We need a camera quadcopter for mountain rescue and flood teams: ten-inch propellers, flown by radio on live digital video. They want to look over a ridge or a flooded street, and sometimes carry a rope line, medicine or a radio across. Rated load is 4 kg, and it should fly half an hour with 1 kg aboard. Load and battery both go on top, on the teams' own straps. They already have the batteries: six cells in series, 22.2 V, 20 Ah, 1.8 kg, 50 mm wide, with an XT90 plug. Without the battery I want the aircraft under 1.1 kg. It has to lie in a 650 mm square vehicle drawer with the propellers on.

It works outdoors in dry weather, on grass and gravel. Arms will get broken, so a team must be able to change one on site with hand tools and no soldering. The camera is the usual 19 mm micro type with M2 side threads. The pilot must be able to set it anywhere from level to 30 degrees up, because the aircraft leans forward at speed. It also needs a telemetry link. Firmware comes from our partner and isn't your job.

We plan 10,000 a year. Parts and assembly should stay under 450 euros without the battery, and I'd rather hear about a compromise than get a surprise on the bill. How and where things are made is up to you.

The designer's answer:

**What the aircraft has to lift**

1. **Thrust.** I allow 1.05 kg for the aircraft. With the 1.8 kg pack and 4 kg of load it weighs 6.85 kg, or 67 N, so each rotor lifts 16.8 N in hover. A 254 mm disc has an area of 0.0507 m². If half the electrical power becomes useful, a rotor takes 16.8^1.5 / 0.352 / 0.5 = 391 W. Four take about 70 A at 22.2 V. With 1 kg aboard the current is about 29.7 A, and 85% of 20 Ah lasts about 34 minutes.

2. **Drive.** Each propeller sits directly on a bought 3115 outrunner wound for 900 rpm/V. A gearbox would add mass and wear for nothing, because this motor already suits the propeller's speed. Loaded hover needs about 391 × 0.8 / 1,032 rad/s = 0.30 N·m, against 0.37 lasting. At full throttle I expect 35 A from the pack per motor and about 27 N per rotor, 1.6 times the loaded weight in all. That takes about 0.47 N·m at 12,500 rpm, against 0.63 peak. The motor's two ball bearings carry the thrust. On a clockwise propeller only the nylon insert would hold a right-hand nut, so those two motors have left-hand threads and nuts.

**Room for a battery between the discs**

3. **Motor spacing.** The pack sits at blade height. Motors on a 262 mm square would leave 8 mm between left and right discs, so a 50 mm pack could not lie there. A 325 mm square would lengthen the arm's free length from 170 to 191 mm and let it bend 42% more. I space the motors 262 mm fore and aft and 325 mm across. Tip gaps are 8 and 71 mm, and the propellers sweep 516 × 579 mm. That fits the drawer without folding joints.

**A frame that breaks one arm at a time**

4. **Separate flat arms.** A one-piece cross would be scrapped by one broken arm and would waste most of its sheet. Tube arms need clamps at both ends. I use four flat arms, 11 × 7 mm, held between a 3 mm belly plate and a 3 mm lower plate by two M3 screws each. All four have one outline, and two lie upside down.

5. **Carbon arms, phenolic plates.** Carbon laminate is much stiffer but costs far more. Phenolic routes cleanly, insulates and lets radio through, so the plates and braces are made of it. At full thrust the arm sees 27 × 160 / (11 × 7² / 6) = 48 MPa where its root begins to widen, about half of what phenolic bears. It is too soft for the arms all the same. At about 7 GPa, the tip would rise 16.8 × 170³ / (3 × 7,000 × 314) = 12.5 mm in loaded hover and 20 mm at full thrust. At full thrust the arm ends would also tilt by 0.18 rad. The front and rear discs, 44 mm higher, would lean together by 2 × 44 × 0.18 × cos 55° = 9 mm, more than the 8 mm tip gap. The four arms are therefore carbon laminate. At about 50 GPa the tip rises 1.8 mm in loaded hover and 2.8 mm at full thrust, the tilt is 0.025 rad, and the discs lean together by 1.3 mm.

6. **Side braces.** A 2 mm strip joins the front and rear arm on each side, with two screws at each end. It holds their spacing in the plane of the frame. It does little against upward bending.

**Stacking the electronics**

7. **Bay height.** The top of the video transmitter is 31 mm above the lower plate. Eight 35 mm aluminium standoffs leave 4 mm above it for leads and carry the 2 mm top plate. A studded EPDM pad grips the pack. Straps alone could still let it slip into the blades, so the top plate widens to 68 mm and carries four more of these standoffs as side stops. They stand 52 mm apart, and a button screw rounds off each upper end. The straps pass between them.

8. **Boards.** The four-in-one speed controller is bought, with 60 A per motor. The flight controller is our own four-layer board, 41 mm square, so we pay only for the functions we use. Both sit on soft grommets on one 30.5 mm screw square.

9. **Heat and radio.** I estimate the transmitter at 83–98 °C in hover. Its housing is PA6-GF30, open above and at both ends, with side grilles. A single window in the top plate would let fingers reach the hot metal, so six 4 mm slots with the same open area form a grille there. The tail housing and antenna mount run cool and stand in the sun, so they are ASA.

10. **Camera.** Two 2.5 mm side plates hold it on a pivot screw and a lock screw in an arc slot. The slot's ends give 0 to 35°.

**Leads**

- Three 16 AWG leads per motor run in a polycarbonate sleeve on the arm. They must be a thin-walled type, 2.4 mm across; common silicone leads of this size are about 3 mm and would not fit side by side.
- Two 10 AWG leads run from the XT90 plug through the video housing to the speed controller, with a capacitor across its terminals.
- An eight-wire harness joins the two boards. Smaller leads serve the camera, transmitter, receiver and telemetry radio.
- Receiver antennas lie under the rear arms. Video and telemetry antennas are at the tail.

**How each family is made**

- Plates, arms, braces and camera plates: routed from sheet, the arms along the fibres of the carbon. Inside corners are rounded for the cutter or relieved beside the tabs.
- Standoffs: turned, tapped and black anodised.
- Guard bushes: turned from aluminium and black anodised. The soft guard would give way under the motor screws and let them loosen, so a bush at each screw takes the clamping force.
- Motor guards and antenna clips: moulded TPU, which takes knocks.
- Propellers: moulded PA6-GF30, one mould for each hand.
- Video housing: moulded with two slides for the side grilles. The tail housing needs one, for its hanging eye.
- Antenna mount: moulded, then drilled for the slanted sockets.
- Battery pad: moulded. Wire covers: sawn from tube.
- Flight controller: a four-layer FR4 board, its parts placed by machine and soldered by reflow.
- Bought: motors, speed controller, camera, radios, antennas, plug with leads, and fasteners.

**Assembly**

1. Press the nuts into the lower plate. Fit the receiver and the stack screws.
2. Add arms, belly plate, standoffs, chin and tail plates, then the braces.
3. Press the bushes into the guards. Fit wire covers, motors and guards, then the receiver antennas.
4. Fit the speed controller, solder the twelve motor leads, and add the flight controller.
5. Fit the video housing, tail housing, telemetry radio and antenna mount. Lay in and solder the battery leads before the transmitter and capacitor cover them.
6. Screw the side stops to the top plate. Fit camera, top plate, pad and antennas. Test with the propellers off, then fit them.

**Changing an arm**

Take out four motor screws, two brace screws and two root screws, all with a 2 mm key. At the rear, cut the ties first and take off the antenna. Pull off the guard, peel off the wire cover and slide the arm out. The new arm needs fresh tape and thread lock, and at the rear new ties for the antenna. The motor stays on its leads, and the bushes stay in the guard. Broken carbon has sharp splinters, so wear gloves.

**Check against the brief**

- 4 kg load: met on paper. Full thrust is 1.6 times the loaded weight, and the front and rear blade tips then stay 8 − 1.3 = 6.7 mm apart. Carbon can shield the receiver antennas under the rear arms, so their range must be tested before release.
- Load and battery on top: the pack has its pad, stops and strap room. The load would lie on the pack; its largest size and height still have to be worked out. A rope line needs a guide to keep it out of the blades, which isn't in the model yet.
- Half an hour with 1 kg: about 34 minutes estimated; to be tested, with arm vibration.
- Under 1.1 kg: to be weighed. The parts add up to about 1.04 kg, with 30 g for each carbon arm. Solder and the leads come on top and must stay within the remaining 60 g. They can take the aircraft past the 1.05 kg I allowed. At 1.1 kg the current with 1 kg aboard is 30.3 A, still about 34 minutes, and full thrust is still 1.6 times the loaded weight.
- 650 mm drawer: met in plan, 516 × 579 mm. With the video antennas on, it needs about 230 mm of height; the drawer's height is still to be asked.
- 50 mm pack: met, with 71 mm between the discs at rest and about 69 mm at full thrust. The side stops leave the pack 1 mm of play on each side. Its length isn't given: centred, it must stay under 204 mm to clear the lead boot.
- 22.2 V and XT90: met, but full throttle draws about 140 A through a 90 A plug, so only for seconds. I make that limit a requirement on the partner's firmware; a heating test of the plug is still to set the time. The buyer must also confirm that the pack bears 70 A lasting and 140 A for seconds.
- Camera, level to 30°: met, 0 to 35°. The wave washers add little spring once flattened, so retighten the screws if the plates settle.
- Arm change without soldering: met.
- Outdoors in dry weather: to be tested. The body is open.
- Grass and gravel: to be tried at full load. The feet reach 30 mm below the top of the arms. The belly screws clear flat ground by 18.3 mm, and the receiver antenna clips and the tail's hanging eye by 15.5 mm. The arms give 1.8 mm when the loaded aircraft stands on its feet, which leaves 15.5 − 1.8 = 13.7 mm under the eye. Feet 15 mm shorter would save height in the drawer, but the clips and the eye would touch. The feet are thin, so the trial must show how far they sink into soft grass. If that uses up the 13.7 mm, they need wider soles.
- Telemetry and live digital video: both radios and their antennas are fitted. Their range is to be tested, and the transmitting power checked against local radio rules.
- 450 euros: not costed. Parts and assembly must be priced at 10,000 a year before release. Phenolic sheet, one arm shape and our own flight controller serve it; carbon arms count against it.

Other weak spots:

- Left-hand and right-hand propeller nuts look alike, and forcing the wrong one spoils the thread. Check all four before each flight. The left-hand pair should get a colour of its own.
- The transmitter gets hotter on the ground. I require the partner's firmware to keep it at low power until take-off and again after landing. How hot it runs in hover, under the grille and the pack, is to be measured. So is the pack's underside, 8 mm above it; if the cells get too warm, a heat shield must go between.
- The lens stands about 9 mm ahead of its side plates. They must be lengthened to shield it, as far as its view allows.
- The first propellers need checking for short fill at the blade edges.
- There is no main switch or fuse. Pulling the plug isolates the aircraft.

design.py (build123d, millimetres) builds the pieces and their assembly, and ends with product, the parts list, where each made piece names the folder of its shop programs. Its other words: bodies: what moves as one, the first standing still; joins: how the copies of a body hold; joints: a tree, each at 0 in the pose drawn; holds_by: the pair that keeps a setting, or hand, or load; flexible: thin and springy; stops: copies that meet at the end of a range; cables: drawn only; order: each copy with the way it comes from, and how far; show: about six seconds of the product at work; in_place: wound, tied or threaded where it sits; carries: the load of its use; yearly: how many are made in a year; spec: the ratings, loads, sizes and flows of such a product; drives: what moves each axis; tools: tool points with their payload; balances: it walks, flies, swims or balances. Part 1 of 2:

FILE: design.py
import functools
import math

from build123d import *


# Frame sizes: x forward, y to the left, z = 0 on the top of the arms. Outlines are rows of (x, y, corner radius) for the left half.
MOTOR_X, MOTOR_Y = 131, 162.5
ARM_ANGLE, ARM_W, ARM_T = 55, 11, 7
LOWER_T, BELLY_T, TOP_T, BRACE_T, CHIN_T = 3, 3, 2, 2, 2
STANDOFF_D, STANDOFF_H, STANDOFF_CHAMFER = 6.35, 35, 0.4
STANDOFF_THREAD, STANDOFF_HOLE = 8.5, 11
DECK = LOWER_T + STANDOFF_H
FOOT_DROP = 30  # the soles lie so far below the top of the arms
M3, M3_CLEAR, M2_CLEAR = 3, 3.2, 2.2
PRESS_NUT_HOLE, PRESS_NUT_H = 4.2, 1.5
NOSE_POST, MID_POST, TAIL_POST = (87.5, 17), (35, 10), (-97.5, 9.5)
PACK_STOP = (35, 29.2)  # four standoffs on the top plate keep the 50 mm pack from slipping sideways
ROOT_BOLT = (26, 18.5)
STACK = 30.5  # standard 30.5 x 30.5 flight stack
STACK_ACCESS = 6.5
LEAD_HOLE, LEAD_HOLE_D = (25.5, 2), 7  # passes the receiver's plug
VIDEO_SCREWS = (-47, -73)

LOWER_NOSE = [(102, 0, 8), (103, 6, 3), (106, 9, 2), (105, 13.5, 3), (91, 22.5, 5), (84, 21, 4), (80, 16.5, 3), (45, 18, 6)]
LOWER_WAIST = [(28, 25, 5), (15, 20.5, 4), (9, 17, 3)]
LOWER_TAIL = [(-46, 18, 6), (-55, 12.5, 4), (-73, 12.5, 3), (-77.5, 18, 2), (-83.5, 18, 2), (-87.5, 14, 3), (-104, 14.5, 3), (-105, 6, 2), (-103, 0, 6)]
LOWER_SLOT = [(80, 0, 2), (76, 4, 2), (66, 4, 2), (62, 0, 2)]
BELLY_QUARTER = [(41, 0, 0), (41, 14, 4), (28, 25, 5), (13, 20.5, 4), (9, 18.5, 3), (0, 18.5, 0)]
TOP_OUTLINE = [(86, 0, 8), (92, 7, 6), (97.5, 10, 2), (96, 17, 5), (89, 22.5, 5), (83, 20.5, 4), (80, 16, 3), (47, 16, 6), (41, 34, 5), (29, 34, 5), (23, 13.5, 6), (-23, 13.5, 6),
               (-29, 34, 5), (-41, 34, 5), (-47, 16, 6), (-88, 16, 20), (-104, 14, 3), (-104.5, 7.5, 1.5), (-101, 5.5, 2), (-101, 0, 0)]
TOP_WINDOWS = [[(79, 0, 2), (74.5, 4, 2), (49.5, 4, 2), (45, 0, 2)],
               *[[(x, 9, 1.5), (x - 4, 9, 1.5)] for x in (-41, -47.5, -54, -60.5, -67, -73.5)],  # the grille over the video transmitter
               [(-85, 0, 0), (-85, 8, 1.5), (-90, 8, 1.5), (-90, 0, 0)]]
CHIN_OUTLINE = [(104, 0, 8), (105, 6, 3), (107.5, 9, 2), (106, 14, 3), (91, 23, 5), (83, 21, 3), (81, 14, 3), (86, 0, 6)]
TAIL_PLATE_OUTLINE = [(-94, 0, 6), (-91, 8, 2), (-92, 14, 2), (-104, 14.5, 3), (-105, 6, 2), (-103, 0, 6)]
PAD_L, PAD_W, PAD_T, STUD_H, STUD_W, STUD_PITCH, STUDS = 63, 27, 1.5, 0.5, 2, 3, (20, 8)

# Arm: its origin is the motor's axis, and x points outward.
ARM_TIP = [(25.5, 0, 2), (17.5, 6.5, 10), (11.5, 7.5, 2), (9, 10.5, 2.5), (4, 10.5, 2.5), (0, 8.5, 2), (-4, 10.5, 2.5), (-10.5, 10.5, 3)]
ARM_NECK = -16
ARM_ROOT = [(22.5, 23, 4), (19.5, 17, 3), (30, 6, 4), (30, 0.1, 1), (41, 0.1, 1), (41, 22, 6)]  # in frame coordinates
ARM_ROOT_FLARE = -160
ARM_WINDOW = [(21.5, 0, 1.7), (12, 5, 1.7), (12, 0, 0)]
MOTOR_CIRCLE, MOTOR_RELIEF = 19, 7  # four M3 on a 19 mm circle, the standard seat of this motor class
LUG_STATIONS, LUG_OFFSET, LUG_EDGE = (-48, -57), 8, 12.5
BRACE_QUARTER = [(0, 116.5, 0), (94, 116.5, 3), (103, 129, 3), (97, 134, 3), (25, 125.5, 100), (0, 125.5, 0)]
BRACE_SLOT, BRACE_SLOT_L, BRACE_SLOT_W, BRACE_SLOT_ANGLE = (78, 127.5), 22, 3, 6
GUARD_WALL, GUARD_SOLE, GUARD_PLAY, GUARD_END, FOOT_D, FOOT_WALL = 1.2, 1.5, 0.1, -12, 11, 2
FOOT_DRAFT, BUSH_D, BUSH_FLANGE_D, BUSH_FLANGE_T = 2, 5.5, 7, 0.5
COVER_W, COVER_H, COVER_WALL, COVER_R, COVER_FROM, COVER_TO = 9.2, 5.4, 0.8, 1.8, -23, -156
TIE_W, TIE_T, TIE_STATIONS = 2.5, 1, (-107, -150)
DIPOLE_STATION, DIPOLE_L, DIPOLE_D, DIPOLE_HUB_D, DIPOLE_HUB_L = -98, 86, 4.5, 6, 10
CLIP_L, CLIP_WALL, CLIP_CHEEK, TONGUE_L, TONGUE_T = 22, 1.5, 3, 13, 3
COAX_D = 1.2

# Motor 3115 and its 10 x 5 propeller: z = 0 is the motor's seat.
BELL_D, BELL_BORE, BELL_FROM, BELL_TO, BELL_CROWN, BELL_WINDOWS = 37, 32, 8.5, 27, 32, 6
BASE_H, BASE_TUBE_D, COILS = 6, 13, 12
SHAFT_D, SHAFT_TOP, PROP_SEAT, PROP_SEAT_D = 5, 51, 34, 12
HUB_D, HUB_H, HUB_BORE, HUB_POCKET_R, HUB_POCKET_W, HUB_FLOOR = 17, 8.5, 5.1, 5.1, 2, 2
BLADES, BLADE_EDGE, BLADE_CAMBER = 3, 0.8, 0.035
# radius, leading y, trailing y, leading z, trailing z, thickness
BLADE_ROWS = [(5, 5, -5, 6.4, 2.2, 3.4), (10, 7, -7, 7.6, 2, 3.2), (17, 9.2, -9, 9.9, 1.7, 3), (26, 11.3, -10.6, 12.2, 1.3, 2.8), (38, 12.7, -11.6, 13.2, 1.1, 2.6),
              (52, 12.4, -11.2, 12.2, 2.2, 2.3), (70, 10.7, -9.6, 10.3, 3.9, 2), (92, 8, -8.1, 8.6, 5.1, 1.7), (110, 5.4, -7.2, 7.8, 5.5, 1.4),
              (120, 3.8, -6.7, 7.3, 5.6, 1.2), (124.5, 2, -6.5, 7, 5.7, 1.1), (126.8, -1.5, -6.4, 6.5, 5.7, 1)]
NUT_AF, NUT_FLANGE, NUT_H = 8, 11.8, 6.5  # DIN 6926 M5
# corner: side in x, side in y, hand (1 turns anticlockwise from above), angle of the first blade
ROTORS = {"front left": (1, 1, 1, 50), "front right": (1, -1, -1, 67), "rear right": (-1, -1, 1, 111), "rear left": (-1, 1, -1, 10)}

# Camera and its side plates (x, z)
CAMERA_W, CAMERA_BACK, CAMERA_FRONT, CAMERA_PIVOT, CAMERA_TILT, TILT_MOST, LOCK_R = 19, -9, 4, (102, 25), 11, 35, 6  # standard 19 mm micro camera
CHEEK_T, CHEEK_PLAY, TAB_END_PLAY, TAB_RELIEF = 2.5, 0.1, 0.05, 1
WASHER_T = 0.5  # DIN 137 M2 under each camera screw
CHEEK_BACK, CHEEK_TOE, CHEEK_BEAK, CHEEK_BROW = 84, 104.5, (113, 22), 99.5
LOWER_TAB, TOP_TAB = (90, 97), (CHEEK_BACK, 89)

# Board stack
BOARD_T, GROMMET_HOLE, GROMMET_D = 1.6, 4, 7
ESC_L, ESC_W, ESC_Z, ESC_TONGUE = 44, 46, 6.2, -28
FC_W, FC_R, FC_Z = 41, 3, 16
GROMMET_JOINT, GROMMET_TOP = 10.5, 19.6
PHASE_PADS, PHASE_PAD_Y, PAD_H, BATTERY_PAD = (3, 9, 15), 21, 1.8, (-24.5, 4.5)
FC_SOCKETS = {"ESC": (1, -4.5), "receiver": (1, 6), "video": (-1, 5), "telemetry": (-1, -5)}  # edge in x, y
CAPACITOR_D, CAPACITOR_L, CAPACITOR_AT = 10, 22, (-24, 28.5)

# Video transmitter and its housing
DRAFT, SHUT_OFF, WALL, FLOOR_R, POST_HOLE = 1, 3, 1.8, 0.9, 6.6
HOUSING_TOP = DECK - 0.3
HOUSING_OUTLINE = [(-29, 0, 0), (-29, 16, 3.5), (-43, 16, 3.5), (-47, 13.2, 3), (-83, 13.2, 3.5), (-83, 0, 0)]
HOUSING_GAP, CRADLE_Y, CRADLE_T, CRADLE_H = 13.5, 9.6, 1.8, 9
GRILLE_AT, GRILLE_L, GRILLE_H, GRILLE_SLOTS, GRILLE_PITCH, GRILLE_W, RECESS = (-63, 29), 25, 11, 8, 2.8, 1.4, 0.6
PORT_AT, PORT_L, PORT_H, PORT_SLOT = (-63.5, 11.5), 14, 8, (9, 3.2)
VIDEO_FROM, VIDEO_TO, VIDEO_W, VIDEO_Z, VIDEO_H, VIDEO_BOSS_D = -78, -42, 19, 14, 20, 6.4

# Tail housing and the antenna mount that closes it
TAIL_OUTLINE = [(-91.5, 0, 0), (-91.5, 15.5, 3.5), (-98, 15.5, 2), (-102, 19.5, 3.5), (-131, 19.5, 3), (-135, 21.5, 3.5), (-169, 21.5, 4), (-169, 0, 0)]
TAIL_SPLIT, LID_TOP, TAIL_DRAFT, TAIL_GAP = 20, 25, 1.5, 13
SUMP_X, SUMP_L, SUMP_W, SUMP_R, SUMP_Z, SUMP_DRAFT = -119.5, 24, 33, 3.5, -3.5, 10
EYE_AT, EYE_D, EYE_HOLE, EYE_Y, EYE_T = (-145, -4), 21, 11, -20.8, 2.8
POST_RIBS, POST_RIB_W, POST_GRIP = 6, 0.6, 6.26  # crush ribs round each rear standoff, and the circle of their crests
LID_SCREW, LID_BOSS_D, LID_PILOT, LID_SPIGOT = (-148, 13), 6, 2.4, 1.5
HOOD_END, HOOD_RAKE = -124, 15
SMA_AT, SMA_D, SMA_AF, ANTENNA_RAKE, ANTENNA_SPLAY = (-110.5, 13.5, 35), 6.35, 8, 25, 19  # SMA, 1/4-36
SMA_HOLE = 6.5
ANTENNA_L, CAP_D, CAP_H, STALK_D = 185, 29, 19, 3.6
BOOT_X, BOOT_L, BOOT_W, BOOT_FROM, BOOT_TO, LEAD_D = -105.5, 11.5, 6.5, 34, 54, 4.5
PLUG_AT, PLUG_LEAN, PLUG_W, PLUG_T, PLUG_L = (-111, 60), 25, 21.5, 10.5, 31  # XT90
BAR_X, BAR_L, BAR_D, BAR_HUB_D, BAR_HUB_L = -161, 156, 5.5, 8, 54
BLADE_ROOT, BLADE_RISE, FLAT_L, FLAT_W, FLAT_T, FLAT_SLEEVE = (-128, 27.5), 22, 119, 7.5, 3, 42
FORK_END, FORK_TOP = -152, 38
RECEIVER, RADIO = (22, 14, 4), (17, 24, 5)


def both(point):
    return [(point[0], point[1]), (point[0], -point[1])]


def four(point):
    return [(sx * point[0], sy * point[1]) for sx, sy, *_ in ROTORS.values()]


def to_arm(x, y, r=0):
    """A point of the frame in the coordinates of the front left arm."""
    v = Vector(x - MOTOR_X, y - MOTOR_Y).rotate(Axis.Z, -ARM_ANGLE)
    return v.X, v.Y, r


def from_arm(u, v):
    p = Vector(u, v).rotate(Axis.Z, ARM_ANGLE)
    return MOTOR_X + p.X, MOTOR_Y + p.Y


def rounded(rows):
    """A face through rows of (x, y, corner radius)."""
    corners = []
    for before, (x, y, radius), after in zip(rows[-1:] + rows[:-1], rows, rows[1:] + rows[:1]):
        p = Vector(x, y)
        a, b = (Vector(*before[:2]) - p).normalized(), (Vector(*after[:2]) - p).normalized()
        half = math.radians(a.get_angle(b)) / 2
        leg = radius / math.tan(half)
        corners.append((p + a * leg, p + (a + b).normalized() * (radius / math.sin(half) - radius), p + b * leg) if radius else (p,))
    edges = []
    for corner, following in zip(corners, corners[1:] + corners[:1]):
        if len(corner) > 1:
            edges.append(Edge.make_three_point_arc(*corner))
        edges.append(Edge.make_line(corner[-1], following[0]))
    face = Face(Wire(edges))
    return face if face.normal_at().Z > 0 else -face


def symmetric(half):
    """The left half's rows and their mirror image; a row on the centre line without a radius is no corner."""
    return rounded([r for r in half if r[1] or r[2]] + [(x, -y, r) for x, y, r in half[::-1] if y])


def fore_and_aft(quarter):
    return [r for r in quarter if r[0]] + [(-x, y, r) for x, y, r in quarter[::-1] if x]


def inset(face, by):
    return Face(face.outer_wire().offset_2d(-by)) if by else face


def drafted(face, z0, z1, draft):
    """The face laid at z0 and drawn to z1, narrowing on the way."""
    face = face if face.normal_at().Z * (z1 - z0) > 0 else -face
    return Solid.extrude_taper(face.moved(Pos(0, 0, z0)), (0, 0, z1 - z0), draft)


def eased(solid, radius, end=0):
    """The solid with the edges of its lowest (0) or highest (-1) face rounded."""
    return solid.fillet(radius, solid.faces().sort_by(Axis.Z)[end].edges()) if radius else solid


def oblong(x, y, length, width, r=0):
    return rounded([(x + sx * length / 2, y + sy * width / 2, r) for sx, sy in ((1, 1), (-1, 1), (-1, -1), (1, -1))])


def disc(x, y, d):
    return Face(Wire.make_circle(d / 2, Plane((x, y, 0))))


POSTS = [*both(NOSE_POST), *four(MID_POST), *both(TAIL_POST)]
STACK_HOLES = four((STACK / 2, STACK / 2))
BRACE_BOLTS = [from_arm(u, LUG_OFFSET) for u in LUG_STATIONS]
MOTOR_BOLTS = four((MOTOR_CIRCLE / 2 * math.cos(math.pi / 4),) * 2)
CHEEK_Y = CAMERA_W / 2 + CHEEK_T / 2
GUARD_MOUTH = Plane((GUARD_END, 0, 0), z_dir=(1, 0, math.tan(math.radians(SHUT_OFF))))
BOTTOM = (Align.CENTER, Align.CENTER, Align.MIN)


# ---------------------------------------------------------------- plates and arms

def tab_slot(tab, side):
    """Its flat ends set the camera plate fore and aft; the corners are relieved to the sides"""
    length, width = tab[1] - tab[0] + 2 * TAB_END_PLAY, CHEEK_T + 2 * CHEEK_PLAY
    with BuildSketch(mode=Mode.PRIVATE) as slot:
        with Locations((sum(tab) / 2, side * CHEEK_Y)):
            Rectangle(length, width)
            with GridLocations(length - 2 * TAB_RELIEF, width, 2, 2):
                Circle(TAB_RELIEF)
    return slot.sketch


def make_lower_plate():
    with BuildPart() as plate:
        extrude(symmetric(LOWER_NOSE + fore_and_aft(LOWER_WAIST) + LOWER_TAIL), LOWER_T)
        for cut in (symmetric(LOWER_SLOT), tab_slot(LOWER_TAB, 1), tab_slot(LOWER_TAB, -1)):
            extrude(cut, LOWER_T, mode=Mode.SUBTRACT)
        with Locations(*POSTS, *[(x, 0) for x in VIDEO_SCREWS]):
            Hole(M3_CLEAR / 2)
        with Locations(*four(ROOT_BOLT), *STACK_HOLES):
            Hole(PRESS_NUT_HOLE / 2)
        with Locations(LEAD_HOLE):
            Hole(LEAD_HOLE_D / 2)
    return plate.part


def make_belly_plate():
    with BuildPart() as plate:
        extrude(symmetric(fore_and_aft(BELLY_QUARTER)), BELLY_T)
        with Locations(*four(MID_POST), *four(ROOT_BOLT)):
            Hole(M3_CLEAR / 2)
        with Locations(*STACK_HOLES):
            Hole(STACK_ACCESS / 2)
    return plate.part


def make_top_plate():
    with BuildPart() as plate:
        extrude(symmetric(TOP_OUTLINE), TOP_T)
        for cut in (*map(symmetric, TOP_WINDOWS), tab_slot(TOP_TAB, 1), tab_slot(TOP_TAB, -1)):
            extrude(cut, TOP_T, mode=Mode.SUBTRACT)
        with Locations(*POSTS, *four(PACK_STOP)):
            Hole(M3_CLEAR / 2)
    return plate.part


def make_chin_plate():
    with BuildPart() as plate:
        extrude(symmetric(CHIN_OUTLINE), CHIN_T)
        with Locations(*both(NOSE_POST)):
            Hole(M3_CLEAR / 2)
    return plate.part


def make_tail_plate():
    with BuildPart() as plate:
        extrude(symmetric(TAIL_PLATE_OUTLINE), CHIN_T)
        with Locations(*both(TAIL_POST)):
            Hole(M3_CLEAR / 2)
    return plate.part


def make_arm():
    """One shape for all four corners: two of them lie upside down."""
    edge, (outer, inner) = ARM_W / 2, LUG_STATIONS
    lug = [(outer + 10, edge, 4), (outer + 3.5, LUG_EDGE, 3), (inner - 3.5, LUG_EDGE, 3), (inner - 10, edge, 4)]
    root = [to_arm(*row) for row in ARM_ROOT]
    rows = [*ARM_TIP, (ARM_NECK, edge, 6), *lug, (ARM_ROOT_FLARE, edge, 10), *root, (ARM_ROOT_FLARE, -edge, 10), (ARM_NECK, -edge, 6), *[(x, -y, r) for x, y, r in ARM_TIP[:0:-1]]]
    with BuildPart() as arm:
        extrude(rounded(rows), ARM_T)
        extrude(symmetric(ARM_WINDOW), ARM_T, mode=Mode.SUBTRACT)
        with Locations(*MOTOR_BOLTS, *[(u, LUG_OFFSET) for u in LUG_STATIONS], to_arm(*MID_POST), to_arm(*ROOT_BOLT)):
            Hole(M3_CLEAR / 2)
        Hole(MOTOR_RELIEF / 2)
    return arm.part


def make_brace():
    with BuildPart() as brace:
        extrude(rounded(fore_and_aft(BRACE_QUARTER)), BRACE_T)
        with BuildSketch():
            for side in (1, -1):
                with Locations((side * BRACE_SLOT[0], BRACE_SLOT[1])):
                    SlotOverall(BRACE_SLOT_L, BRACE_SLOT_W, rotation=side * BRACE_SLOT_ANGLE)
        extrude(amount=BRACE_T, mode=Mode.SUBTRACT)
        with Locations(*[(side * x, y) for x, y in BRACE_BOLTS for side in (1, -1)]):
            Hole(PRESS_NUT_HOLE / 2)
    return brace.part


def make_camera_plate():
    """Drawn flat: its y is the frame's z. A tab at each end stands in the lower and the top plate."""
    low, high = LOWER_T, DECK - CHEEK_PLAY
    (a, b), c = LOWER_TAB, TOP_TAB[1]
    rows = [(CHEEK_BACK, low, 1), (a, low, 0), (a, 0.3, 0.5), (b, 0.3, 0.5), (b, low, 0), (CHEEK_TOE, low, 1), (*CHEEK_BEAK, 5), (CHEEK_BROW, high, 2),
            (c, high, 0), (c, DECK + TOP_T, 0.5), (CHEEK_BACK, DECK + TOP_T, 0.5)]
    with BuildPart() as plate:
        extrude(rounded(rows), CHEEK_T)
        with Locations((a - TAB_RELIEF, low), (b + TAB_RELIEF, low), (c + TAB_RELIEF, high)):
            Hole(TAB_RELIEF)
        with Locations(CAMERA_PIVOT):
            Hole(M2_CLEAR / 2)
        with BuildSketch():  # the lock screw's slot, from level to full tilt
            SlotArc(Edge.make_circle(LOCK_R, Plane((*CAMERA_PIVOT, 0)), 270 + 1, 270 + TILT_MOST - 1), M2_CLEAR)
        extrude(amount=CHEEK_T, mode=Mode.SUBTRACT)
    return plate.part


def make_standoff():
    with BuildPart() as post:
        Cylinder(STANDOFF_D / 2, STANDOFF_H, align=BOTTOM)
        chamfer(post.edges().filter_by(GeomType.CIRCLE), STANDOFF_CHAMFER)
        with Locations(Pos(0, 0, STANDOFF_H), Rot(180, 0, 0)):
            Hole(M3 / 2, STANDOFF_THREAD)
            Hole(2.5 / 2, STANDOFF_HOLE)
    return post.part


def make_battery_pad():
    """Non-slip rubber on acrylic transfer tape."""
    with BuildPart() as pad:
        add(drafted(oblong(0, 0, PAD_L, PAD_W, 2), 0, PAD_T, 3))
        with GridLocations(STUD_PITCH, STUD_PITCH, *STUDS):
            add(drafted(oblong(0, 0, STUD_W, STUD_W), PAD_T, PAD_T + STUD_H, 25), clean=False)
    return pad.part


# ---------------------------------------------------------------- on the arms

def guard_outline(beyond):
    """The arm's tip, grown by so much and carried on past the guard's open end."""
    return inset(symmetric([*ARM_TIP, (ARM_NECK, ARM_W / 2, 0), (ARM_NECK, 0, 0)]), -beyond)


def guard_rooms():
    """The pocket for the arm's tip, and the hollow of the foot."""
    return [drafted(guard_outline(GUARD_PLAY), -ARM_T, 1, -DRAFT), drafted(disc(0, 0, FOOT_D - 2 * FOOT_WALL), -ARM_T, FOOT_WALL - FOOT_DROP, FOOT_DRAFT)]


def make_motor_guard():
    """A soft shoe round the arm's tip with the landing foot under it; the motor's screws hold it."""
    sole = -ARM_T - GUARD_SOLE
    with BuildPart() as guard:
        add(drafted(guard_outline(GUARD_PLAY + GUARD_WALL + 0.15), 0, sole, DRAFT))
        add(drafted(disc(0, 0, FOOT_D), sole, -FOOT_DROP, FOOT_DRAFT))
        fillet(guard.edges().group_by(Axis.Z)[0], 1.5)
        split(bisect_by=GUARD_MOUTH)
        add(guard_rooms(), mode=Mode.SUBTRACT)
        with Locations(*MOTOR_BOLTS):
            Hole(BUSH_D / 2 - 0.03)  # grips the bush
    return guard.part


def make_guard_bush():
    """Takes a motor screw's clamping force past the soft guard; z = 0 is the arm's underside."""
    low = -GUARD_SOLE - BUSH_FLANGE_T
    return turned((M3_CLEAR / 2, low), (BUSH_FLANGE_D / 2, low), (BUSH_FLANGE_D / 2, -GUARD_SOLE), (BUSH_D / 2, -GUARD_SOLE), (BUSH_D / 2, 0), (M3_CLEAR / 2, 0))


def make_wire_cover():
    """A polycarbonate sleeve for the three motor leads, on acrylic foam tape."""
    with BuildPart() as cover:
        with BuildSketch(Plane.YZ):
            RectangleRounded(COVER_W, COVER_H, COVER_R)
            RectangleRounded(COVER_W - 2 * COVER_WALL, COVER_H - 2 * COVER_WALL, COVER_R - COVER_WALL, mode=Mode.SUBTRACT)
        extrude(amount=COVER_FROM - COVER_TO)
    return cover.part


def clip_rooms():
    """z = 0 is the arm's underside: the arm's seat, the bed of the antenna and the groove of its lead."""
    axis, rise = -DIPOLE_HUB_D / 2, CLIP_CHEEK + 1
    rooms = [drafted(oblong(0, 0, 2 * TONGUE_L + 4, ARM_W + 0.2), 0, rise, -SHUT_OFF), drafted(oblong(-TONGUE_L / 2 - 1, 0, TONGUE_L + 2, COAX_D + 0.6), -COAX_D - 0.8, 0.5, -SHUT_OFF)]
    for d, length in ((DIPOLE_D, CLIP_L + 4), (DIPOLE_HUB_D, DIPOLE_HUB_L + 0.4)):
        rooms += [drafted(oblong(0, 0, d, length), axis, rise, -SHUT_OFF), Solid.make_cylinder(d / 2, length, Plane((0, -length / 2, axis), z_dir=(0, 1, 0)))]
    return rooms


def make_antenna_clip():
    """A soft cradle that holds a receiver antenna across the underside of an arm; a tie goes round its tongue."""
    with BuildPart() as clip:
        add(drafted(oblong(0, 0, DIPOLE_HUB_D + 2 * CLIP_WALL + 0.6, CLIP_L, 1.5), CLIP_CHEEK, -DIPOLE_HUB_D - CLIP_WALL, 1.5))
        fillet(clip.edges().group_by(Axis.Z)[0], 1)
        add(drafted(oblong(-TONGUE_L / 2 - 1.5, 0, TONGUE_L - 3, ARM_W), 0, -TONGUE_T, 1.5))
        add(clip_rooms(), mode=Mode.SUBTRACT)
    return clip.part


def make_dipole():
    with BuildPart() as dipole:
        Cylinder(DIPOLE_D / 2, DIPOLE_L, rotation=(90, 0, 0))
        Cylinder(DIPOLE_HUB_D / 2, DIPOLE_HUB_L, rotation=(90, 0, 0))
    return dipole.part


def make_tie(under):
    """A cable tie drawn round wire cover and arm; under: the rows of what it also holds below the arm."""
    half = [(0, COVER_H, 0), (COVER_W / 2, COVER_H, 1), (ARM_W / 2, 0, 0), *under]
    loop = rounded([r for r in half if r[0] or r[2]] + [(-y, z, r) for y, z, r in half[::-1] if y])
    with BuildPart() as tie:
        extrude(Plane.YZ * inset(loop, -TIE_T), TIE_W / 2, both=True)
        with Locations((0, ARM_W / 2 + 2.3, -ARM_T + 1)):
            Box(4.5, 3.6, 4.5)
        extrude(Plane.YZ * loop, TIE_W, both=True, mode=Mode.SUBTRACT)
    return tie.part


def make_clip_tie():
    return make_tie([(ARM_W / 2, -ARM_T - TONGUE_T, 0), (0, -ARM_T - TONGUE_T, 0)])


def make_lead_tie():
    return make_tie([(ARM_W / 2, -ARM_T, 0), (0, -ARM_T - COAX_D - 0.4, 1)])


# ---------------------------------------------------------------- drives

def make_motor_base():
    with BuildPart() as base:
        with BuildSketch():
            Circle(BASE_TUBE_D / 2 + 1)
            for angle in (45, -45):
                SlotCenterToCenter(MOTOR_CIRCLE, 6.5, rotation=angle)
        extrude(amount=BASE_H)
        with Locations((-BASE_TUBE_D / 2 - 1, 0, 0.6)):  # the leads' grommet
            Box(7, 8, BASE_H - 1.2, align=BOTTOM)
        with Locations(*MOTOR_BOLTS):
            Hole(M3 / 2)
        Cylinder(BASE_TUBE_D / 2, BELL_TO + 1, align=BOTTOM)
        Hole(SHAFT_D / 2 + 0.03)
        Cylinder(4.5, 2.5, align=BOTTOM, mode=Mode.SUBTRACT)
    return base.part


def make_motor_winding():
    low, high, reach = BELL_FROM - 0.5, BELL_TO - 0.3, BELL_BORE / 2 - 0.9
    with BuildPart() as coil:
        extrude(rounded([(8, -1.7, 0), (reach, -3.3, 0), (reach, 3.3, 0), (8, 1.7, 0)]).moved(Pos(0, 0, low)), high - low)
        fillet(coil.edges().group_by(Axis.Z)[-1], 1.5)
    with BuildPart() as winding:
        with Locations((0, 0, low + 2)):
            Cylinder(9, high - low - 4, align=BOTTOM)
        Hole(BASE_TUBE_D / 2)
        with PolarLocations(0, COILS):
            add(coil.part)
    return winding.part


def make_motor_bell():
    r, bore, seat = BELL_D / 2, BELL_BORE / 2, PROP_SEAT_D / 2
    with BuildPart() as bell:
        with BuildSketch(Plane.XZ):
            Polygon((0, 0.5), (4, 0.5), (4, 2.4), (SHAFT_D / 2, 2.4), (SHAFT_D / 2, BELL_TO + 1.1), (seat, BELL_TO + 1.1), (seat + 1, BELL_CROWN - 2.2), (bore, BELL_TO + 0.3), (bore, BELL_FROM),
                    (r - 0.5, BELL_FROM), (r, BELL_FROM + 0.5), (r, BELL_TO + 0.6), (r - 1, BELL_TO + 1.6), (seat + 1, BELL_CROWN), (seat, BELL_CROWN + 0.8), (seat, PROP_SEAT),
                    (SHAFT_D / 2, PROP_SEAT), (SHAFT_D / 2, SHAFT_TOP - 0.5), (SHAFT_D / 2 - 0.5, SHAFT_TOP), (0, SHAFT_TOP), align=None)
        revolve(axis=Axis.Z)
        window = rounded([(7.5, -3, 1), (14.6, -7.2, 1.5), (17, 0, 12), (14.6, 7.2, 1.5), (7.5, 3, 1)])
        with PolarLocations(0, BELL_WINDOWS):
            add(Solid.extrude(window.moved(Pos(0, 0, BELL_TO)), (0, 0, BELL_CROWN - BELL_TO + 1)), mode=Mode.SUBTRACT)
    return bell.part


def camber_point(row, s, hand):
    """The point of a blade's mean line at the share s of its chord."""
    r, y0, y1, z0, z1, _ = row
    return Vector(r, hand * (y0 + (y1 - y0) * s), z0 + (z1 - z0) * s + 4 * BLADE_CAMBER * (y0 - y1) * s * (1 - s))


def blade_section(row, hand):
    shares = (0, 0.06, 0.18, 0.35, 0.55, 0.78, 1)
    half = [(BLADE_EDGE + (row[5] - BLADE_EDGE) * 2.6 * math.sqrt(s) * (1 - s)) / 2 for s in shares]
    back, face = ([camber_point(row, s, hand) + (0, 0, way * h) for s, h in zip(shares, half)] for way in (1, -1))
    return Wire([Edge.make_spline(back, parameters=shares), Edge.make_line(back[-1], face[-1]), Edge.make_spline(face, parameters=shares), Edge.make_line(face[0], back[0])])


def make_propeller(hand):
    """Three blades of 254 mm diameter and 127 mm pitch; the nut clamps the hub on the bell's knurled seat."""
    blade = Solid.make_loft([blade_section(row, hand) for row in BLADE_ROWS])
    with BuildPart() as prop:
        for end in (0, HUB_H):
            add(drafted(disc(0, 0, HUB_D), HUB_H / 2, end, DRAFT))
        with PolarLocations(0, BLADES):
            add(blade)
        with BuildSketch(mode=Mode.PRIVATE) as pocket:
            SlotArc(Edge.make_circle(HUB_POCKET_R, Plane.XY, 22, 98), HUB_POCKET_W)
        with PolarLocations(0, BLADES):
            add(drafted(pocket.face(), HUB_H, HUB_FLOOR, DRAFT), mode=Mode.SUBTRACT)
        add(drafted(disc(0, 0, HUB_BORE), 0, HUB_H, -0.5), mode=Mode.SUBTRACT)
    return prop.part


def make_propeller_ccw():
    return make_propeller(1)


def make_propeller_cw():
    return make_propeller(-1)


def make_propeller_nut():
    with BuildPart() as nut:
        Cylinder(NUT_FLANGE / 2, 1, align=BOTTOM)
        with BuildSketch():
            RegularPolygon(NUT_AF / 2, 6, major_radius=False)
        extrude(amount=NUT_H - 1.7)
        Cylinder(NUT_AF / 2 - 0.2, NUT_H, align=BOTTOM)
        fillet(nut.edges().group_by(Axis.Z)[-1], 0.8)
        Hole(SHAFT_D / 2)
    return nut.part


# ---------------------------------------------------------------- camera and board stack

def make_camera():
    """Its origin is the tilt axis; it looks along x."""
    with BuildPart() as camera:
        with BuildSketch(Plane.YZ.offset(CAMERA_BACK)):
            RectangleRounded(CAMERA_W, CAMERA_W, 1.5)
        extrude(amount=CAMERA_FRONT - CAMERA_BACK)
        with BuildSketch():
            Polygon((CAMERA_FRONT, 0), (CAMERA_FRONT, 8.5), (6, 7.7), (7.5, 7.7), (7.5, 7), (8.2, 7), (8.2, 7.7), (10, 7.7), (11, 5.5), (15, 5.5), (16, 6.8),
                    (19, 6.8), (19.5, 6.3), (19.5, 4.6), (18.5, 4.2), (18.5, 0), align=None)
        revolve(axis=Axis.X)
        with Locations(*[Pos(0, side * CAMERA_W / 2, z) * Rot(-side * 90, 0, 0) for side in (1, -1) for z in (0, -LOCK_R)]):
            Hole(1, 4.5)
    return camera.part


def make_lens():
    with BuildPart() as lens:
        with BuildSketch():
            with BuildLine():
                Polyline((18.8, 4), (18.5, 4), (18.5, 0), (19.4, 0))
                RadiusArc((19.4, 0), (18.8, 4), -14)
            make_face()
        revolve(axis=Axis.X)
    return lens.part


def make_speed_controller():
    with BuildPart() as esc:
        x, y = ESC_L / 2, ESC_W / 2
        extrude(symmetric([(x, 0, 0), (x, y, 3), (-x, y, 3), (-x, 8.5, 1), (ESC_TONGUE, 8.5, 1), (ESC_TONGUE, 0, 0)]), BOARD_T)
        with Locations(*STACK_HOLES):
            Hole(GROMMET_HOLE / 2)
        with Locations((0, 0, -1)):  # switching transistors on both faces
            with GridLocations(6, 28, 4, 2):
                Box(5, 6, BOARD_T + 2, align=BOTTOM)
            with GridLocations(9, 12, 4, 2):
                Box(5, 6, BOARD_T + 2, align=BOTTOM)
    return esc.part


def make_esc_socket():
    with BuildPart() as socket:
        Box(4.2, 10, 2.9, align=(Align.MAX, Align.CENTER, Align.MIN))
    return socket.part


def make_solder_pad():
    with BuildPart() as pad:
        Box(4, 3.8, PAD_H, align=BOTTOM)
        fillet(pad.edges().filter_by(Axis.Z) + pad.edges().group_by(Axis.Z)[-1], 1.2)
    return pad.part


def make_battery_terminal():
    with BuildPart() as pad:
        Box(5, 6, LEAD_D + 0.5, align=BOTTOM)
        fillet(pad.edges().filter_by(Axis.Z) + pad.edges().group_by(Axis.Z)[-1], 1.5)
    return pad.part


def make_flight_controller():
    with BuildPart() as board:
        extrude(oblong(0, 0, FC_W, FC_W, FC_R), BOARD_T)
        with Locations(*STACK_HOLES):
            Hole(GROMMET_HOLE / 2)
    return board.part


def make_grommet(low, board, high):
    with BuildPart() as grommet:
        Cylinder(GROMMET_D / 2, high - low, align=BOTTOM)
        fillet(grommet.edges().filter_by(GeomType.CIRCLE), 0.6)
        with BuildSketch(Plane.XY.offset(board - low)):
            Circle(GROMMET_D)
            Circle(GROMMET_HOLE / 2, mode=Mode.SUBTRACT)
        extrude(amount=BOARD_T, mode=Mode.SUBTRACT)
        Hole(M3 / 2 + 0.05)
    return grommet.part


def make_lower_grommet():
    return make_grommet(LOWER_T + PRESS_NUT_H, ESC_Z, GROMMET_JOINT)


def make_upper_grommet():
    return make_grommet(GROMMET_JOINT, FC_Z, GROMMET_TOP)


def make_capacitor():
    with BuildPart() as can:
        Cylinder(CAPACITOR_D / 2, CAPACITOR_L, rotation=(90, 0, 0))
        fillet(can.edges().filter_by(GeomType.CIRCLE), 1)
    return can.part


def make_module(size):
    with BuildPart() as module:
        Box(*size, align=BOTTOM)
        fillet(module.edges().filter_by(Axis.Z), 1.5)
    return module.part


def make_receiver():
    return make_module(RECEIVER)


def make_telemetry_radio():
    return make_module(RADIO)


# ---------------------------------------------------------------- video transmitter

def make_video_transmitter():
    middle, length = (VIDEO_FROM + VIDEO_TO) / 2, VIDEO_TO - VIDEO_FROM
    with BuildPart() as unit:
        with Locations((middle, 0, VIDEO_Z)):
            Box(length, VIDEO_W, VIDEO_H, align=BOTTOM)
        fillet(unit.edges().filter_by(Axis.Z), 1.5)
        with Locations(*[(middle, side * VIDEO_W / 2, VIDEO_Z) for side in (1, -1)]), GridLocations(GRILLE_PITCH, 1, 10, 1):  # cooling fins
            Box(GRILLE_W, 5, VIDEO_H, align=BOTTOM, mode=Mode.SUBTRACT)
        with Locations(*[Pos(x, 0, VIDEO_Z) * Rot(180, 0, 0) for x in VIDEO_SCREWS]):
            Hole(M3 / 2, 8)
    return unit.part


def housing_body(by=0):
    return eased(drafted(inset(symmetric(HOUSING_OUTLINE), by), HOUSING_TOP, LOWER_T + by, DRAFT), FLOOR_R if by else 0)


def housing_gaps():
    """The ways for the leads through both end walls, and the capacitor's seat."""
    x, z = CAPACITOR_AT
    seat = Solid.make_cylinder(CAPACITOR_D / 2 + 0.05, CAPACITOR_L + 2, Plane((x, -CAPACITOR_L / 2 - 1, z), z_dir=(0, 1, 0)))
    ends = (HOUSING_OUTLINE[0][0], HOUSING_OUTLINE[-1][0])
    return [seat, *(drafted(oblong(end, 0, 4 * WALL, HOUSING_GAP), LOWER_T + WALL, HOUSING_TOP + 1, -SHUT_OFF) for end in ends)]


def cradle_outline(side):
    return oblong(CAPACITOR_AT[0] - 0.75, side * CRADLE_Y, CAPACITOR_D + 0.5, CRADLE_T)


def housing_windows(side):
    """The grille and the service port of one side wall, each in a shallow recess."""
    y = HOUSING_OUTLINE[-2][1]
    wall = Plane((0, side * y, HOUSING_TOP), x_dir=(1, 0, 0), z_dir=(0, -1, side * math.tan(math.radians(DRAFT))))
    at = lambda x, z, *size: oblong(x, z - HOUSING_TOP, *size)
    cut = lambda face, depth: drafted(face, -side, side * depth, 3).moved(wall.location)
    slots = [at(GRILLE_AT[0] + (k - (GRILLE_SLOTS - 1) / 2) * GRILLE_PITCH, GRILLE_AT[1], GRILLE_W + 0.2, GRILLE_H - 2) for k in range(GRILLE_SLOTS)]
    return [cut(at(*GRILLE_AT, GRILLE_L, GRILLE_H, 2), RECESS), cut(at(*PORT_AT, PORT_L, PORT_H, 2), RECESS), *(cut(s, WALL + 0.5) for s in (*slots, at(*PORT_AT, *PORT_SLOT, 1)))]


def make_video_housing():
    """Open above and at both ends, so that the propellers' wash cools the transmitter."""
    z = CAPACITOR_AT[1]
    with BuildPart() as housing:
        add(housing_body())
        for side in (1, -1):  # the capacitor's cradle
            add(drafted(cradle_outline(side), z - 2, z - CRADLE_H + 2, DRAFT))
        add([housing_body(WALL), *housing_gaps(), *housing_windows(1), *housing_windows(-1)], mode=Mode.SUBTRACT)
        for at in VIDEO_SCREWS:
            add(drafted(disc(at, 0, VIDEO_BOSS_D), VIDEO_Z, LOWER_T + WALL, -DRAFT))
            add(drafted(disc(at, 0, M3_CLEAR), VIDEO_Z, LOWER_T, -DRAFT), mode=Mode.SUBTRACT)
        with Locations(*[(-MID_POST[0], side * MID_POST[1], LOWER_T) for side in (1, -1)]):
            Cylinder(POST_HOLE / 2, WALL + FLOOR_R, align=BOTTOM, mode=Mode.SUBTRACT)
    return housing.part


# ---------------------------------------------------------------- tail

def sma_seat(side):
    """The face on which a video antenna stands; its z runs up the antenna."""
    x, y, z = SMA_AT
    return Pos(x, side * y, z) * Rot(0, -ANTENNA_RAKE, 0) * Rot(-side * ANTENNA_SPLAY, 0, 0)


FLAT_SEAT = Pos(BLADE_ROOT[0], 0, BLADE_ROOT[1]) * Rot(0, BLADE_RISE - 90, 0)
PLUG_SEAT = Pos(PLUG_AT[0], 0, PLUG_AT[1]) * Rot(0, -PLUG_LEAN, 0)


def bar_seat():
    reach = TAIL_OUTLINE[-2][1] + 2
    return Solid.make_cylinder(BAR_D / 2, 2 * reach, Plane((BAR_X, -reach, TAIL_SPLIT), z_dir=(0, 1, 0)))


def tail_gap(z):
    """The way for the leads through the front wall, from the joint to z."""
    return drafted(oblong(TAIL_OUTLINE[0][0], 0, 5 * WALL, TAIL_GAP), TAIL_SPLIT, z, SHUT_OFF)


def ribbed_holes():
    """The floor's holes for the rear standoffs; their crush ribs hold the tail down on the lower plate without play."""
    with BuildSketch(mode=Mode.PRIVATE) as holes:
        with Locations(*both(TAIL_POST)):
            Circle(POST_HOLE / 2)
            with PolarLocations(POST_HOLE / 2, POST_RIBS):
                Rectangle(POST_RIB_W, POST_RIB_W, mode=Mode.SUBTRACT)
            Circle(POST_GRIP / 2)
    return [Solid.extrude(face.moved(Pos(0, 0, LOWER_T)), (0, 0, WALL + FLOOR_R)) for face in holes.faces()]


def tail_body(by=0):
    tub = drafted(inset(symmetric(TAIL_OUTLINE), by), TAIL_SPLIT, LOWER_T + by, TAIL_DRAFT)
    sump = drafted(oblong(SUMP_X, 0, SUMP_L - 2 * by, SUMP_W - 2 * by, SUMP_R - by), SUMP_Z + by, LOWER_T + by + FLOOR_R, -SUMP_DRAFT)
    return eased(tub, FLOOR_R if by else 0).fuse(eased(sump, FLOOR_R + WALL - by))


def eye_back():
    return Plane((0, EYE_Y + EYE_T, LOWER_T), x_dir=(1, 0, 0), z_dir=(0, -1, math.tan(math.radians(TAIL_DRAFT))))


def make_tail_housing():
    """Is pushed down the rear standoffs and holds the telemetry radio; the aircraft hangs up by the eye."""
    with BuildPart() as eye:
        with BuildSketch(Plane.XZ.offset(-EYE_Y)), Locations(EYE_AT):
            Circle(EYE_D / 2)
            Circle(EYE_HOLE / 2, mode=Mode.SUBTRACT)
        extrude(amount=-EYE_T - 1)
        split(bisect_by=eye_back())
    with BuildPart() as housing:
        add([tail_body(), eye.part])
        add([tail_body(WALL), tail_gap(LOWER_T + WALL), bar_seat()], mode=Mode.SUBTRACT)
        for x, y in both(LID_SCREW):
            add(drafted(disc(x, y, LID_BOSS_D), TAIL_SPLIT, LOWER_T + WALL, -0.5))
            add(drafted(disc(x, y, LID_PILOT + 0.1), TAIL_SPLIT, LOWER_T + WALL + 2, 0.5), mode=Mode.SUBTRACT)
        add(ribbed_holes(), mode=Mode.SUBTRACT)
    return housing.part

def mount_body(by=0):
    """A low lid, and in front a hood with a slanted face for each video antenna."""
    whole = drafted(inset(symmetric(TAIL_OUTLINE), by), TAIL_SPLIT, HOUSING_TOP - by, TAIL_DRAFT)
    rake = math.radians(HOOD_RAKE)
    rear = drafted(oblong(HOOD_END - 40, 0, 80, 80), LID_TOP, HOUSING_TOP + 5, -HOOD_RAKE).moved(Pos(by * (1 - math.sin(rake)) / math.cos(rake), 0, -by))
    facets = [Solid.make_box(40, 40, 20, Plane((-20, -20, -by))).moved(sma_seat(side)) for side in (1, -1)]
    body = whole.cut(rear).cut(*facets)
    if by:
        lid = min(body.faces().filter_by(Plane.XY), key=lambda face: abs(face.center().Z - LID_TOP + by))
        body = body.fillet(FLOOR_R, lid.edges().sort_by(Axis.X)[:-1])
    return body


def boot_section(grow=0):
    return oblong(BOOT_X, 0, BOOT_W + grow, BOOT_L + grow, BOOT_W / 2 - 0.5)


def flat_slot():
    return drafted(oblong(BLADE_ROOT[0] - 3.5, 0, 12, FLAT_T + 0.1), LID_TOP - WALL, LID_TOP, -DRAFT)


def antenna_mount_moulding():
    with BuildPart() as fork:  # one cheek of the fork that holds the flat antenna
        rows = [(BLADE_ROOT[0] + 2, LID_TOP, 0), (BLADE_ROOT[0] + 1, LID_TOP + 5, 1), (FORK_END + 3, FORK_TOP + 1, 2), (FORK_END - 3, LID_TOP, 0)]
        extrude(Plane.XZ * rounded(rows), FLAT_W, both=True)
        add(drafted(oblong(FORK_END, FLAT_T / 2 + 0.1 + WALL / 2, 80, WALL), LID_TOP, FORK_TOP + 2, 0.6), mode=Mode.INTERSECT)
    with BuildPart() as mount:
        add(mount_body())
        add([mount_body(WALL), tail_gap(HOUSING_TOP - 6), bar_seat(), flat_slot()], mode=Mode.SUBTRACT)
        add([fork.part, fork.part.mirror(Plane.XZ)])
        for x, y in both(LID_SCREW):
            add(drafted(disc(x, y, LID_BOSS_D + 0.4), LID_TOP - WALL, TAIL_SPLIT, DRAFT))
            add(drafted(disc(x, y, M3_CLEAR), LID_TOP, TAIL_SPLIT, -DRAFT), mode=Mode.SUBTRACT)
        for x in (LID_SCREW[0] + 10, LID_SCREW[0] - 4):  # tongues that set it on the housing
            for side in (1, -1):
                add(drafted(oblong(x, side * (TAIL_OUTLINE[-2][1] - WALL - 0.8), 4, 1.3), TAIL_SPLIT, TAIL_SPLIT - LID_SPIGOT, 8))
                add(drafted(oblong(x, side * (TAIL_OUTLINE[-2][1] - WALL - 0.45), 4, 2), TAIL_SPLIT, LID_TOP - WALL + 0.5, -DRAFT))
        for face in (boot_section(), *(disc(x, y, POST_HOLE) for x, y in both(TAIL_POST))):
            extrude(face.moved(Pos(0, 0, HOUSING_TOP - WALL)), WALL, dir=(0, 0, 1), mode=Mode.SUBTRACT)
    return mount.part


def make_antenna_mount():
    with BuildPart() as mount:
        add(antenna_mount_moulding())
        with Locations(sma_seat(1), sma_seat(-1)):
            Hole(SMA_HOLE / 2, WALL + 0.2)
    return mount.part


def hexagon(af, z0, z1):
    with BuildPart(mode=Mode.PRIVATE) as bar:
        with BuildSketch(Plane.XY.offset(z0)):
            RegularPolygon(af / 2, 6, major_radius=False)
        extrude(amount=z1 - z0)
    return bar.part


def turned(*rows):
    """A round piece from its rows of (radius, z)."""
    with BuildPart(mode=Mode.PRIVATE) as piece:
        with BuildSketch(Plane.XZ):
            Polygon(*rows, align=None)
        revolve(axis=Axis.Z)
    return piece.part


def make_sma_socket():
    with BuildPart() as socket:
        add([turned((0, -9), (1.5, -9), (1.5, -5.5), (2.5, -5), (2.5, -WALL), (SMA_D / 2, -WALL), (SMA_D / 2, 7), (0, 7)), hexagon(SMA_AF - 0.5, -WALL - 1.6, -WALL)])
    return socket.part


def make_sma_nut():
    with BuildPart() as nut:
        add(hexagon(SMA_AF, 0, 1.8))
        Hole(SMA_D / 2)
    return nut.part


def make_antenna_plug():
    with BuildPart() as plug:
        add([turned((0, 2.5), (3.8, 2.5), (3.8, 12), (2.8, 12.5), (2.8, 15), (0, 15)), hexagon(SMA_AF, 5, 11)])
        Cylinder(SMA_D / 2, 7, align=BOTTOM, mode=Mode.SUBTRACT)
    return plug.part


def make_antenna_sleeve():
    return turned((0, 15), (3.1, 15), (3.1, 26), (2.7, 28), (2.7, 37), (0, 37))


def make_antenna_stalk():
    return turned((0, 37), (STALK_D / 2, 37), (STALK_D / 2, ANTENNA_L - CAP_H - 3), (0, ANTENNA_L - CAP_H - 3))


def make_antenna_cap():
    low, rim = ANTENNA_L - CAP_H, CAP_D / 2 - 3
    with BuildPart() as cap:
        with BuildSketch(Plane.XZ):
            with BuildLine():
                Polyline((rim, low), (3, low), (2.6, low - 3), (0, low - 3), (0, ANTENNA_L), (rim, ANTENNA_L))
                ThreePointArc((rim, ANTENNA_L), (CAP_D / 2, low + CAP_H / 2), (rim, low))
            make_face()
        revolve(axis=Axis.Z)
    return cap.part


def make_flat_antenna():
    with BuildPart() as antenna:
        Box(FLAT_W, FLAT_T - 1.2, FLAT_L, align=BOTTOM)
        Box(FLAT_W + 0.6, FLAT_T, FLAT_SLEEVE, align=BOTTOM)
        with Locations((0, 0, FLAT_SLEEVE - 4)):
            Box(FLAT_W + 2.5, FLAT_T + 2, 4, align=BOTTOM)
    return antenna.part


def make_tail_dipole():
    wall = TAIL_OUTLINE[-2][1]
    half = [(BAR_HUB_D / 2 - 1, wall - WALL - 0.4), (BAR_D / 2, wall - WALL - 0.4), (BAR_D / 2, wall + 0.2), (BAR_HUB_D / 2, wall + 0.2), (BAR_HUB_D / 2, BAR_HUB_L / 2),
            (BAR_D / 2, BAR_HUB_L / 2 + 1), (BAR_D / 2, BAR_L / 2), (0, BAR_L / 2)]
    return turned(*[(r - 0.5 * (r == BAR_HUB_D / 2 - 1), way * z) for way in (1, -1) for r, z in half[::way]])


def make_lead_boot():
    with BuildPart() as boot:
        extrude(boot_section().moved(Pos(0, 0, BOOT_FROM)), BOOT_TO - BOOT_FROM)
        extrude(boot_section(1.5).moved(Pos(0, 0, HOUSING_TOP)), 2)
    return boot.part


def make_lead_end():
    """One core between the boot and the plug."""
    with BuildPart() as core:
        with BuildSketch(Plane.XY.offset(BOOT_TO)), Locations((BOOT_X, 0)):
            Circle(LEAD_D / 2 + 0.3)
        with BuildSketch(Plane(PLUG_SEAT)):
            Circle(LEAD_D / 2 + 0.3)
        loft()
    return core.part


def make_battery_plug():
    w, t = PLUG_W / 2, PLUG_T / 2
    section = rounded([(t, w, 0.8), (-t, w, 0.8), (-t, 3 - w, 0.8), (3 - t, -w, 0.8), (t - 3, -w, 0.8), (t, 3 - w, 0.8)])
    with BuildPart() as plug:
        add(drafted(section, 7, 0, 12))
        extrude(section.moved(Pos(0, 0, 7)), PLUG_L - 7)
        extrude(inset(section, 0.7).moved(Pos(0, 0, PLUG_L)), 11, dir=(0, 0, -1), mode=Mode.SUBTRACT)
        with Locations((0, 5.5, PLUG_L - 11), (0, -5.5, PLUG_L - 11)):  # the two pins
            Cylinder(2.25, 10, align=BOTTOM)
        with Locations((t, 1, 13), (-t, 1, 13)), Locations(*[(0, 0, 2 * k) for k in range(-2, 3)]):  # grip ribs
            Box(0.8, 12, 1, mode=Mode.SUBTRACT)
    return plug.part


# ---------------------------------------------------------------- standard parts

def make_screw(d, length, head_d, head_h, key, button=True):
    with BuildPart() as screw:
        with BuildSketch(Plane.XZ):
            with BuildLine():
                Polyline((0, head_h), (0, -length), (0.38 * d, -length), (d / 2, 0.12 * d - length), (d / 2, 0), (head_d / 2, 0), (head_d / 2, head_h * (0.15 if button else 0.9)))
                top = (key * 0.7 if button else head_d / 2 - 0.1 * head_h, head_h)
                if button:
                    RadiusArc((head_d / 2, head_h * 0.15), top, -0.6 * head_d)
                else:
                    Line((head_d / 2, head_h * 0.9), top)
                Line(top, (0, head_h))
            make_face()
        revolve(axis=Axis.Z)
        add(hexagon(key, 0.4 * head_h, head_h), mode=Mode.SUBTRACT)
    return screw.part


@functools.cache
def make_button_screw(length):
    return make_screw(M3, length, 5.7, 1.65, 2)


def make_camera_screw():
    return make_screw(2, 6, 3.8, 2, 1.5, button=False)


def make_wave_washer():
    return turned((M2_CLEAR / 2, 0), (2.5, 0), (2.5, WASHER_T), (M2_CLEAR / 2, WASHER_T))


def make_tapping_screw():
    with BuildPart() as screw:
        add(turned((0, -13), (0.3, -13), (1.45, -10.7), (1.45, 0), (2.8, 0), (2.8, 1.3), (1.9, 2.4), (0, 2.4)))
        with Locations((0, 0, 2.4)):
            Box(2.8, 0.6, 2.4, mode=Mode.SUBTRACT)
            Box(0.6, 2.8, 2.4, mode=Mode.SUBTRACT)
    return screw.part


def make_press_nut():
    return turned((M3 / 2, -0.9), (PRESS_NUT_HOLE / 2, -0.9), (PRESS_NUT_HOLE / 2, 0), (3.15, 0), (3.15, PRESS_NUT_H), (M3 / 2, PRESS_NUT_H))


def make_lock_nut():
    with BuildPart() as nut:
        add([hexagon(5.5, 0, 2.4), turned((0, 2.4), (2.6, 2.4), (2.6, 3.4), (2.2, 4), (0, 4))])
        Hole(M3 / 2)
    return nut.part


# ---------------------------------------------------------------- places

FRAME = Pos(0, 0, FOOT_DROP)
FLIP = Rot(180, 0, 0)
MOTORS = [FRAME * Pos(sx * MOTOR_X, sy * MOTOR_Y) * Rot(0, 0, math.degrees(math.atan2(sy * math.sin(math.radians(ARM_ANGLE)), sx * math.cos(math.radians(ARM_ANGLE)))))
          for sx, sy, *_ in ROTORS.values()]
SPINNERS = [FRAME * Pos(sx * MOTOR_X, sy * MOTOR_Y) * Rot(0, 0, angle) for sx, sy, _, angle in ROTORS.values()]
HANDS = [hand for _, _, hand, _ in ROTORS.values()]
REAR_ARMS = MOTORS[2:]
CAMERA = FRAME * Pos(CAMERA_PIVOT[0], 0, CAMERA_PIVOT[1]) * Rot(0, -CAMERA_TILT, 0)
CAMERA_SEATS = [CAMERA * Pos(0, side * (CAMERA_W / 2 + CHEEK_T), z) * Rot(-side * 90, 0, 0) for z in (0, -LOCK_R) for side in (1, -1)]
SEATS = [FRAME * sma_seat(side) for side in (1, -1)]
LUG_BOLTS = [p for bolt in BRACE_BOLTS for p in four(bolt)]
ESC_TOP = ESC_Z + BOARD_T
PHASE_POINTS = [p for x in PHASE_PADS for p in four((x, PHASE_PAD_Y))]


def on(points, z, turn=Location()):
    return [FRAME * Pos(x, y, z) * turn for x, y in points]


if __name__ == "__main__":
    arm, brace, camera_plate, standoff, guard, cover = make_arm(), make_brace(), make_camera_plate(), make_standoff(), make_motor_guard(), make_wire_cover()
    base, winding, bell, prop_ccw, prop_cw, prop_nut = make_motor_base(), make_motor_winding(), make_motor_bell(), make_propeller_ccw(), make_propeller_cw(), make_propeller_nut()
    clip, dipole, clip_tie, lead_tie = make_antenna_clip(), make_dipole(), make_clip_tie(), make_lead_tie()
    solder_pad, terminal, lower_grommet, upper_grommet = make_solder_pad(), make_battery_terminal(), make_lower_grommet(), make_upper_grommet()
    sma_socket, sma_nut, antenna_plug, sleeve, stalk, cap = make_sma_socket(), make_sma_nut(), make_antenna_plug(), make_antenna_sleeve(), make_antenna_stalk(), make_antenna_cap()
    press_nut, lock_nut, camera_screw, wave_washer = make_press_nut(), make_lock_nut(), make_camera_screw(), make_wave_washer()
    tapping_screw, lead_end, guard_bush = make_tapping_screw(), make_lead_end(), make_guard_bush()
    assembly = Compound(children=[
        FRAME * make_lower_plate(),  # Lower plate-1
        FRAME * Pos(0, 0, -ARM_T - BELLY_T) * make_belly_plate(),  # Belly plate-1
        FRAME * Pos(0, 0, DECK) * make_top_plate(),  # Top plate-1
        FRAME * Pos(0, 0, DECK + TOP_T) * make_battery_pad(),  # Battery pad-1
        FRAME * Pos(0, 0, -CHIN_T) * make_chin_plate(),  # Chin plate-1
        FRAME * Pos(0, 0, -CHIN_T) * make_tail_plate(),  # Tail plate-1
        *[place * (Pos(0, 0, -ARM_T) if hand > 0 else FLIP) * arm for place, hand in zip(MOTORS, HANDS)],  # Arm
        *[FRAME * Rot(0, 0, turn) * Pos(0, 0, -ARM_T - BRACE_T) * brace for turn in (0, 180)],  # Brace
        *[place * standoff for place in on(POSTS, LOWER_T) + on(four(PACK_STOP), DECK + TOP_T)],  # Standoff
        *[FRAME * Pos(0, side * CHEEK_Y + CHEEK_T / 2, 0) * Rot(90, 0, 0) * camera_plate for side in (1, -1)],  # Camera plate
        CAMERA * make_camera(),  # Camera-1
        CAMERA * make_lens(),  # Camera lens-1
        *[place * wave_washer for place in CAMERA_SEATS],  # Camera washer
        *[place * Pos(0, 0, WASHER_T) * camera_screw for place in CAMERA_SEATS],  # Camera screw
        *[place * guard for place in MOTORS],  # Motor guard
        *[place * Pos(x, y, -ARM_T) * guard_bush for place in MOTORS for x, y in MOTOR_BOLTS],  # Guard bush
        *[place * base for place in MOTORS[0::2]],  # Motor base CCW
        *[place * base for place in MOTORS[1::2]],  # Motor base CW
        *[place * winding for place in MOTORS[0::2]],  # Motor winding CCW
        *[place * winding for place in MOTORS[1::2]],  # Motor winding CW
        *[place * bell for place in SPINNERS[0::2]],  # Motor bell CCW
        *[place * bell for place in SPINNERS[1::2]],  # Motor bell CW
        *[place * Pos(0, 0, PROP_SEAT) * prop_ccw for place in SPINNERS[0::2]],  # Propeller CCW
        *[place * Pos(0, 0, PROP_SEAT) * prop_cw for place in SPINNERS[1::2]],  # Propeller CW
        *[place * Pos(0, 0, PROP_SEAT + HUB_H) * prop_nut for place in SPINNERS[0::2]],  # Propeller nut CCW
        *[place * Pos(0, 0, PROP_SEAT + HUB_H) * prop_nut for place in SPINNERS[1::2]],  # Propeller nut CW
        *[place * Pos(COVER_TO, 0, COVER_H / 2) * cover for place in MOTORS],  # Wire cover
        *[place * Pos(DIPOLE_STATION, 0, -ARM_T) * clip for place in REAR_ARMS],  # Antenna clip
        *[place * Pos(DIPOLE_STATION, 0, -ARM_T - DIPOLE_HUB_D / 2) * dipole for place in REAR_ARMS],  # Receiver antenna
        *[place * Pos(TIE_STATIONS[0], 0, 0) * Rot(0, 0, turn) * clip_tie for place, turn in zip(REAR_ARMS, (0, 180))],  # Clip tie
        *[place * Pos(TIE_STATIONS[1], 0, 0) * Rot(0, 0, turn) * lead_tie for place, turn in zip(REAR_ARMS, (0, 180))],  # Lead tie
        FRAME * Pos(0, 0, -RECEIVER[2]) * make_receiver(),  # Receiver-1
        FRAME * Pos(0, 0, ESC_Z) * make_speed_controller(),  # Speed controller-1
        FRAME * Pos(ESC_L / 2, FC_SOCKETS["ESC"][1], ESC_TOP) * make_esc_socket(),  # Signal socket-1
        *[place * solder_pad for place in on(PHASE_POINTS, ESC_TOP)],  # Motor terminal
        *[place * terminal for place in on(both(BATTERY_PAD), ESC_TOP)],  # Battery terminal
        FRAME * Pos(0, 0, FC_Z) * make_flight_controller(),  # Flight controller-1
        *[place * lower_grommet for place in on(STACK_HOLES, LOWER_T + PRESS_NUT_H)],  # Lower grommet
        *[place * upper_grommet for place in on(STACK_HOLES, GROMMET_JOINT)],  # Upper grommet
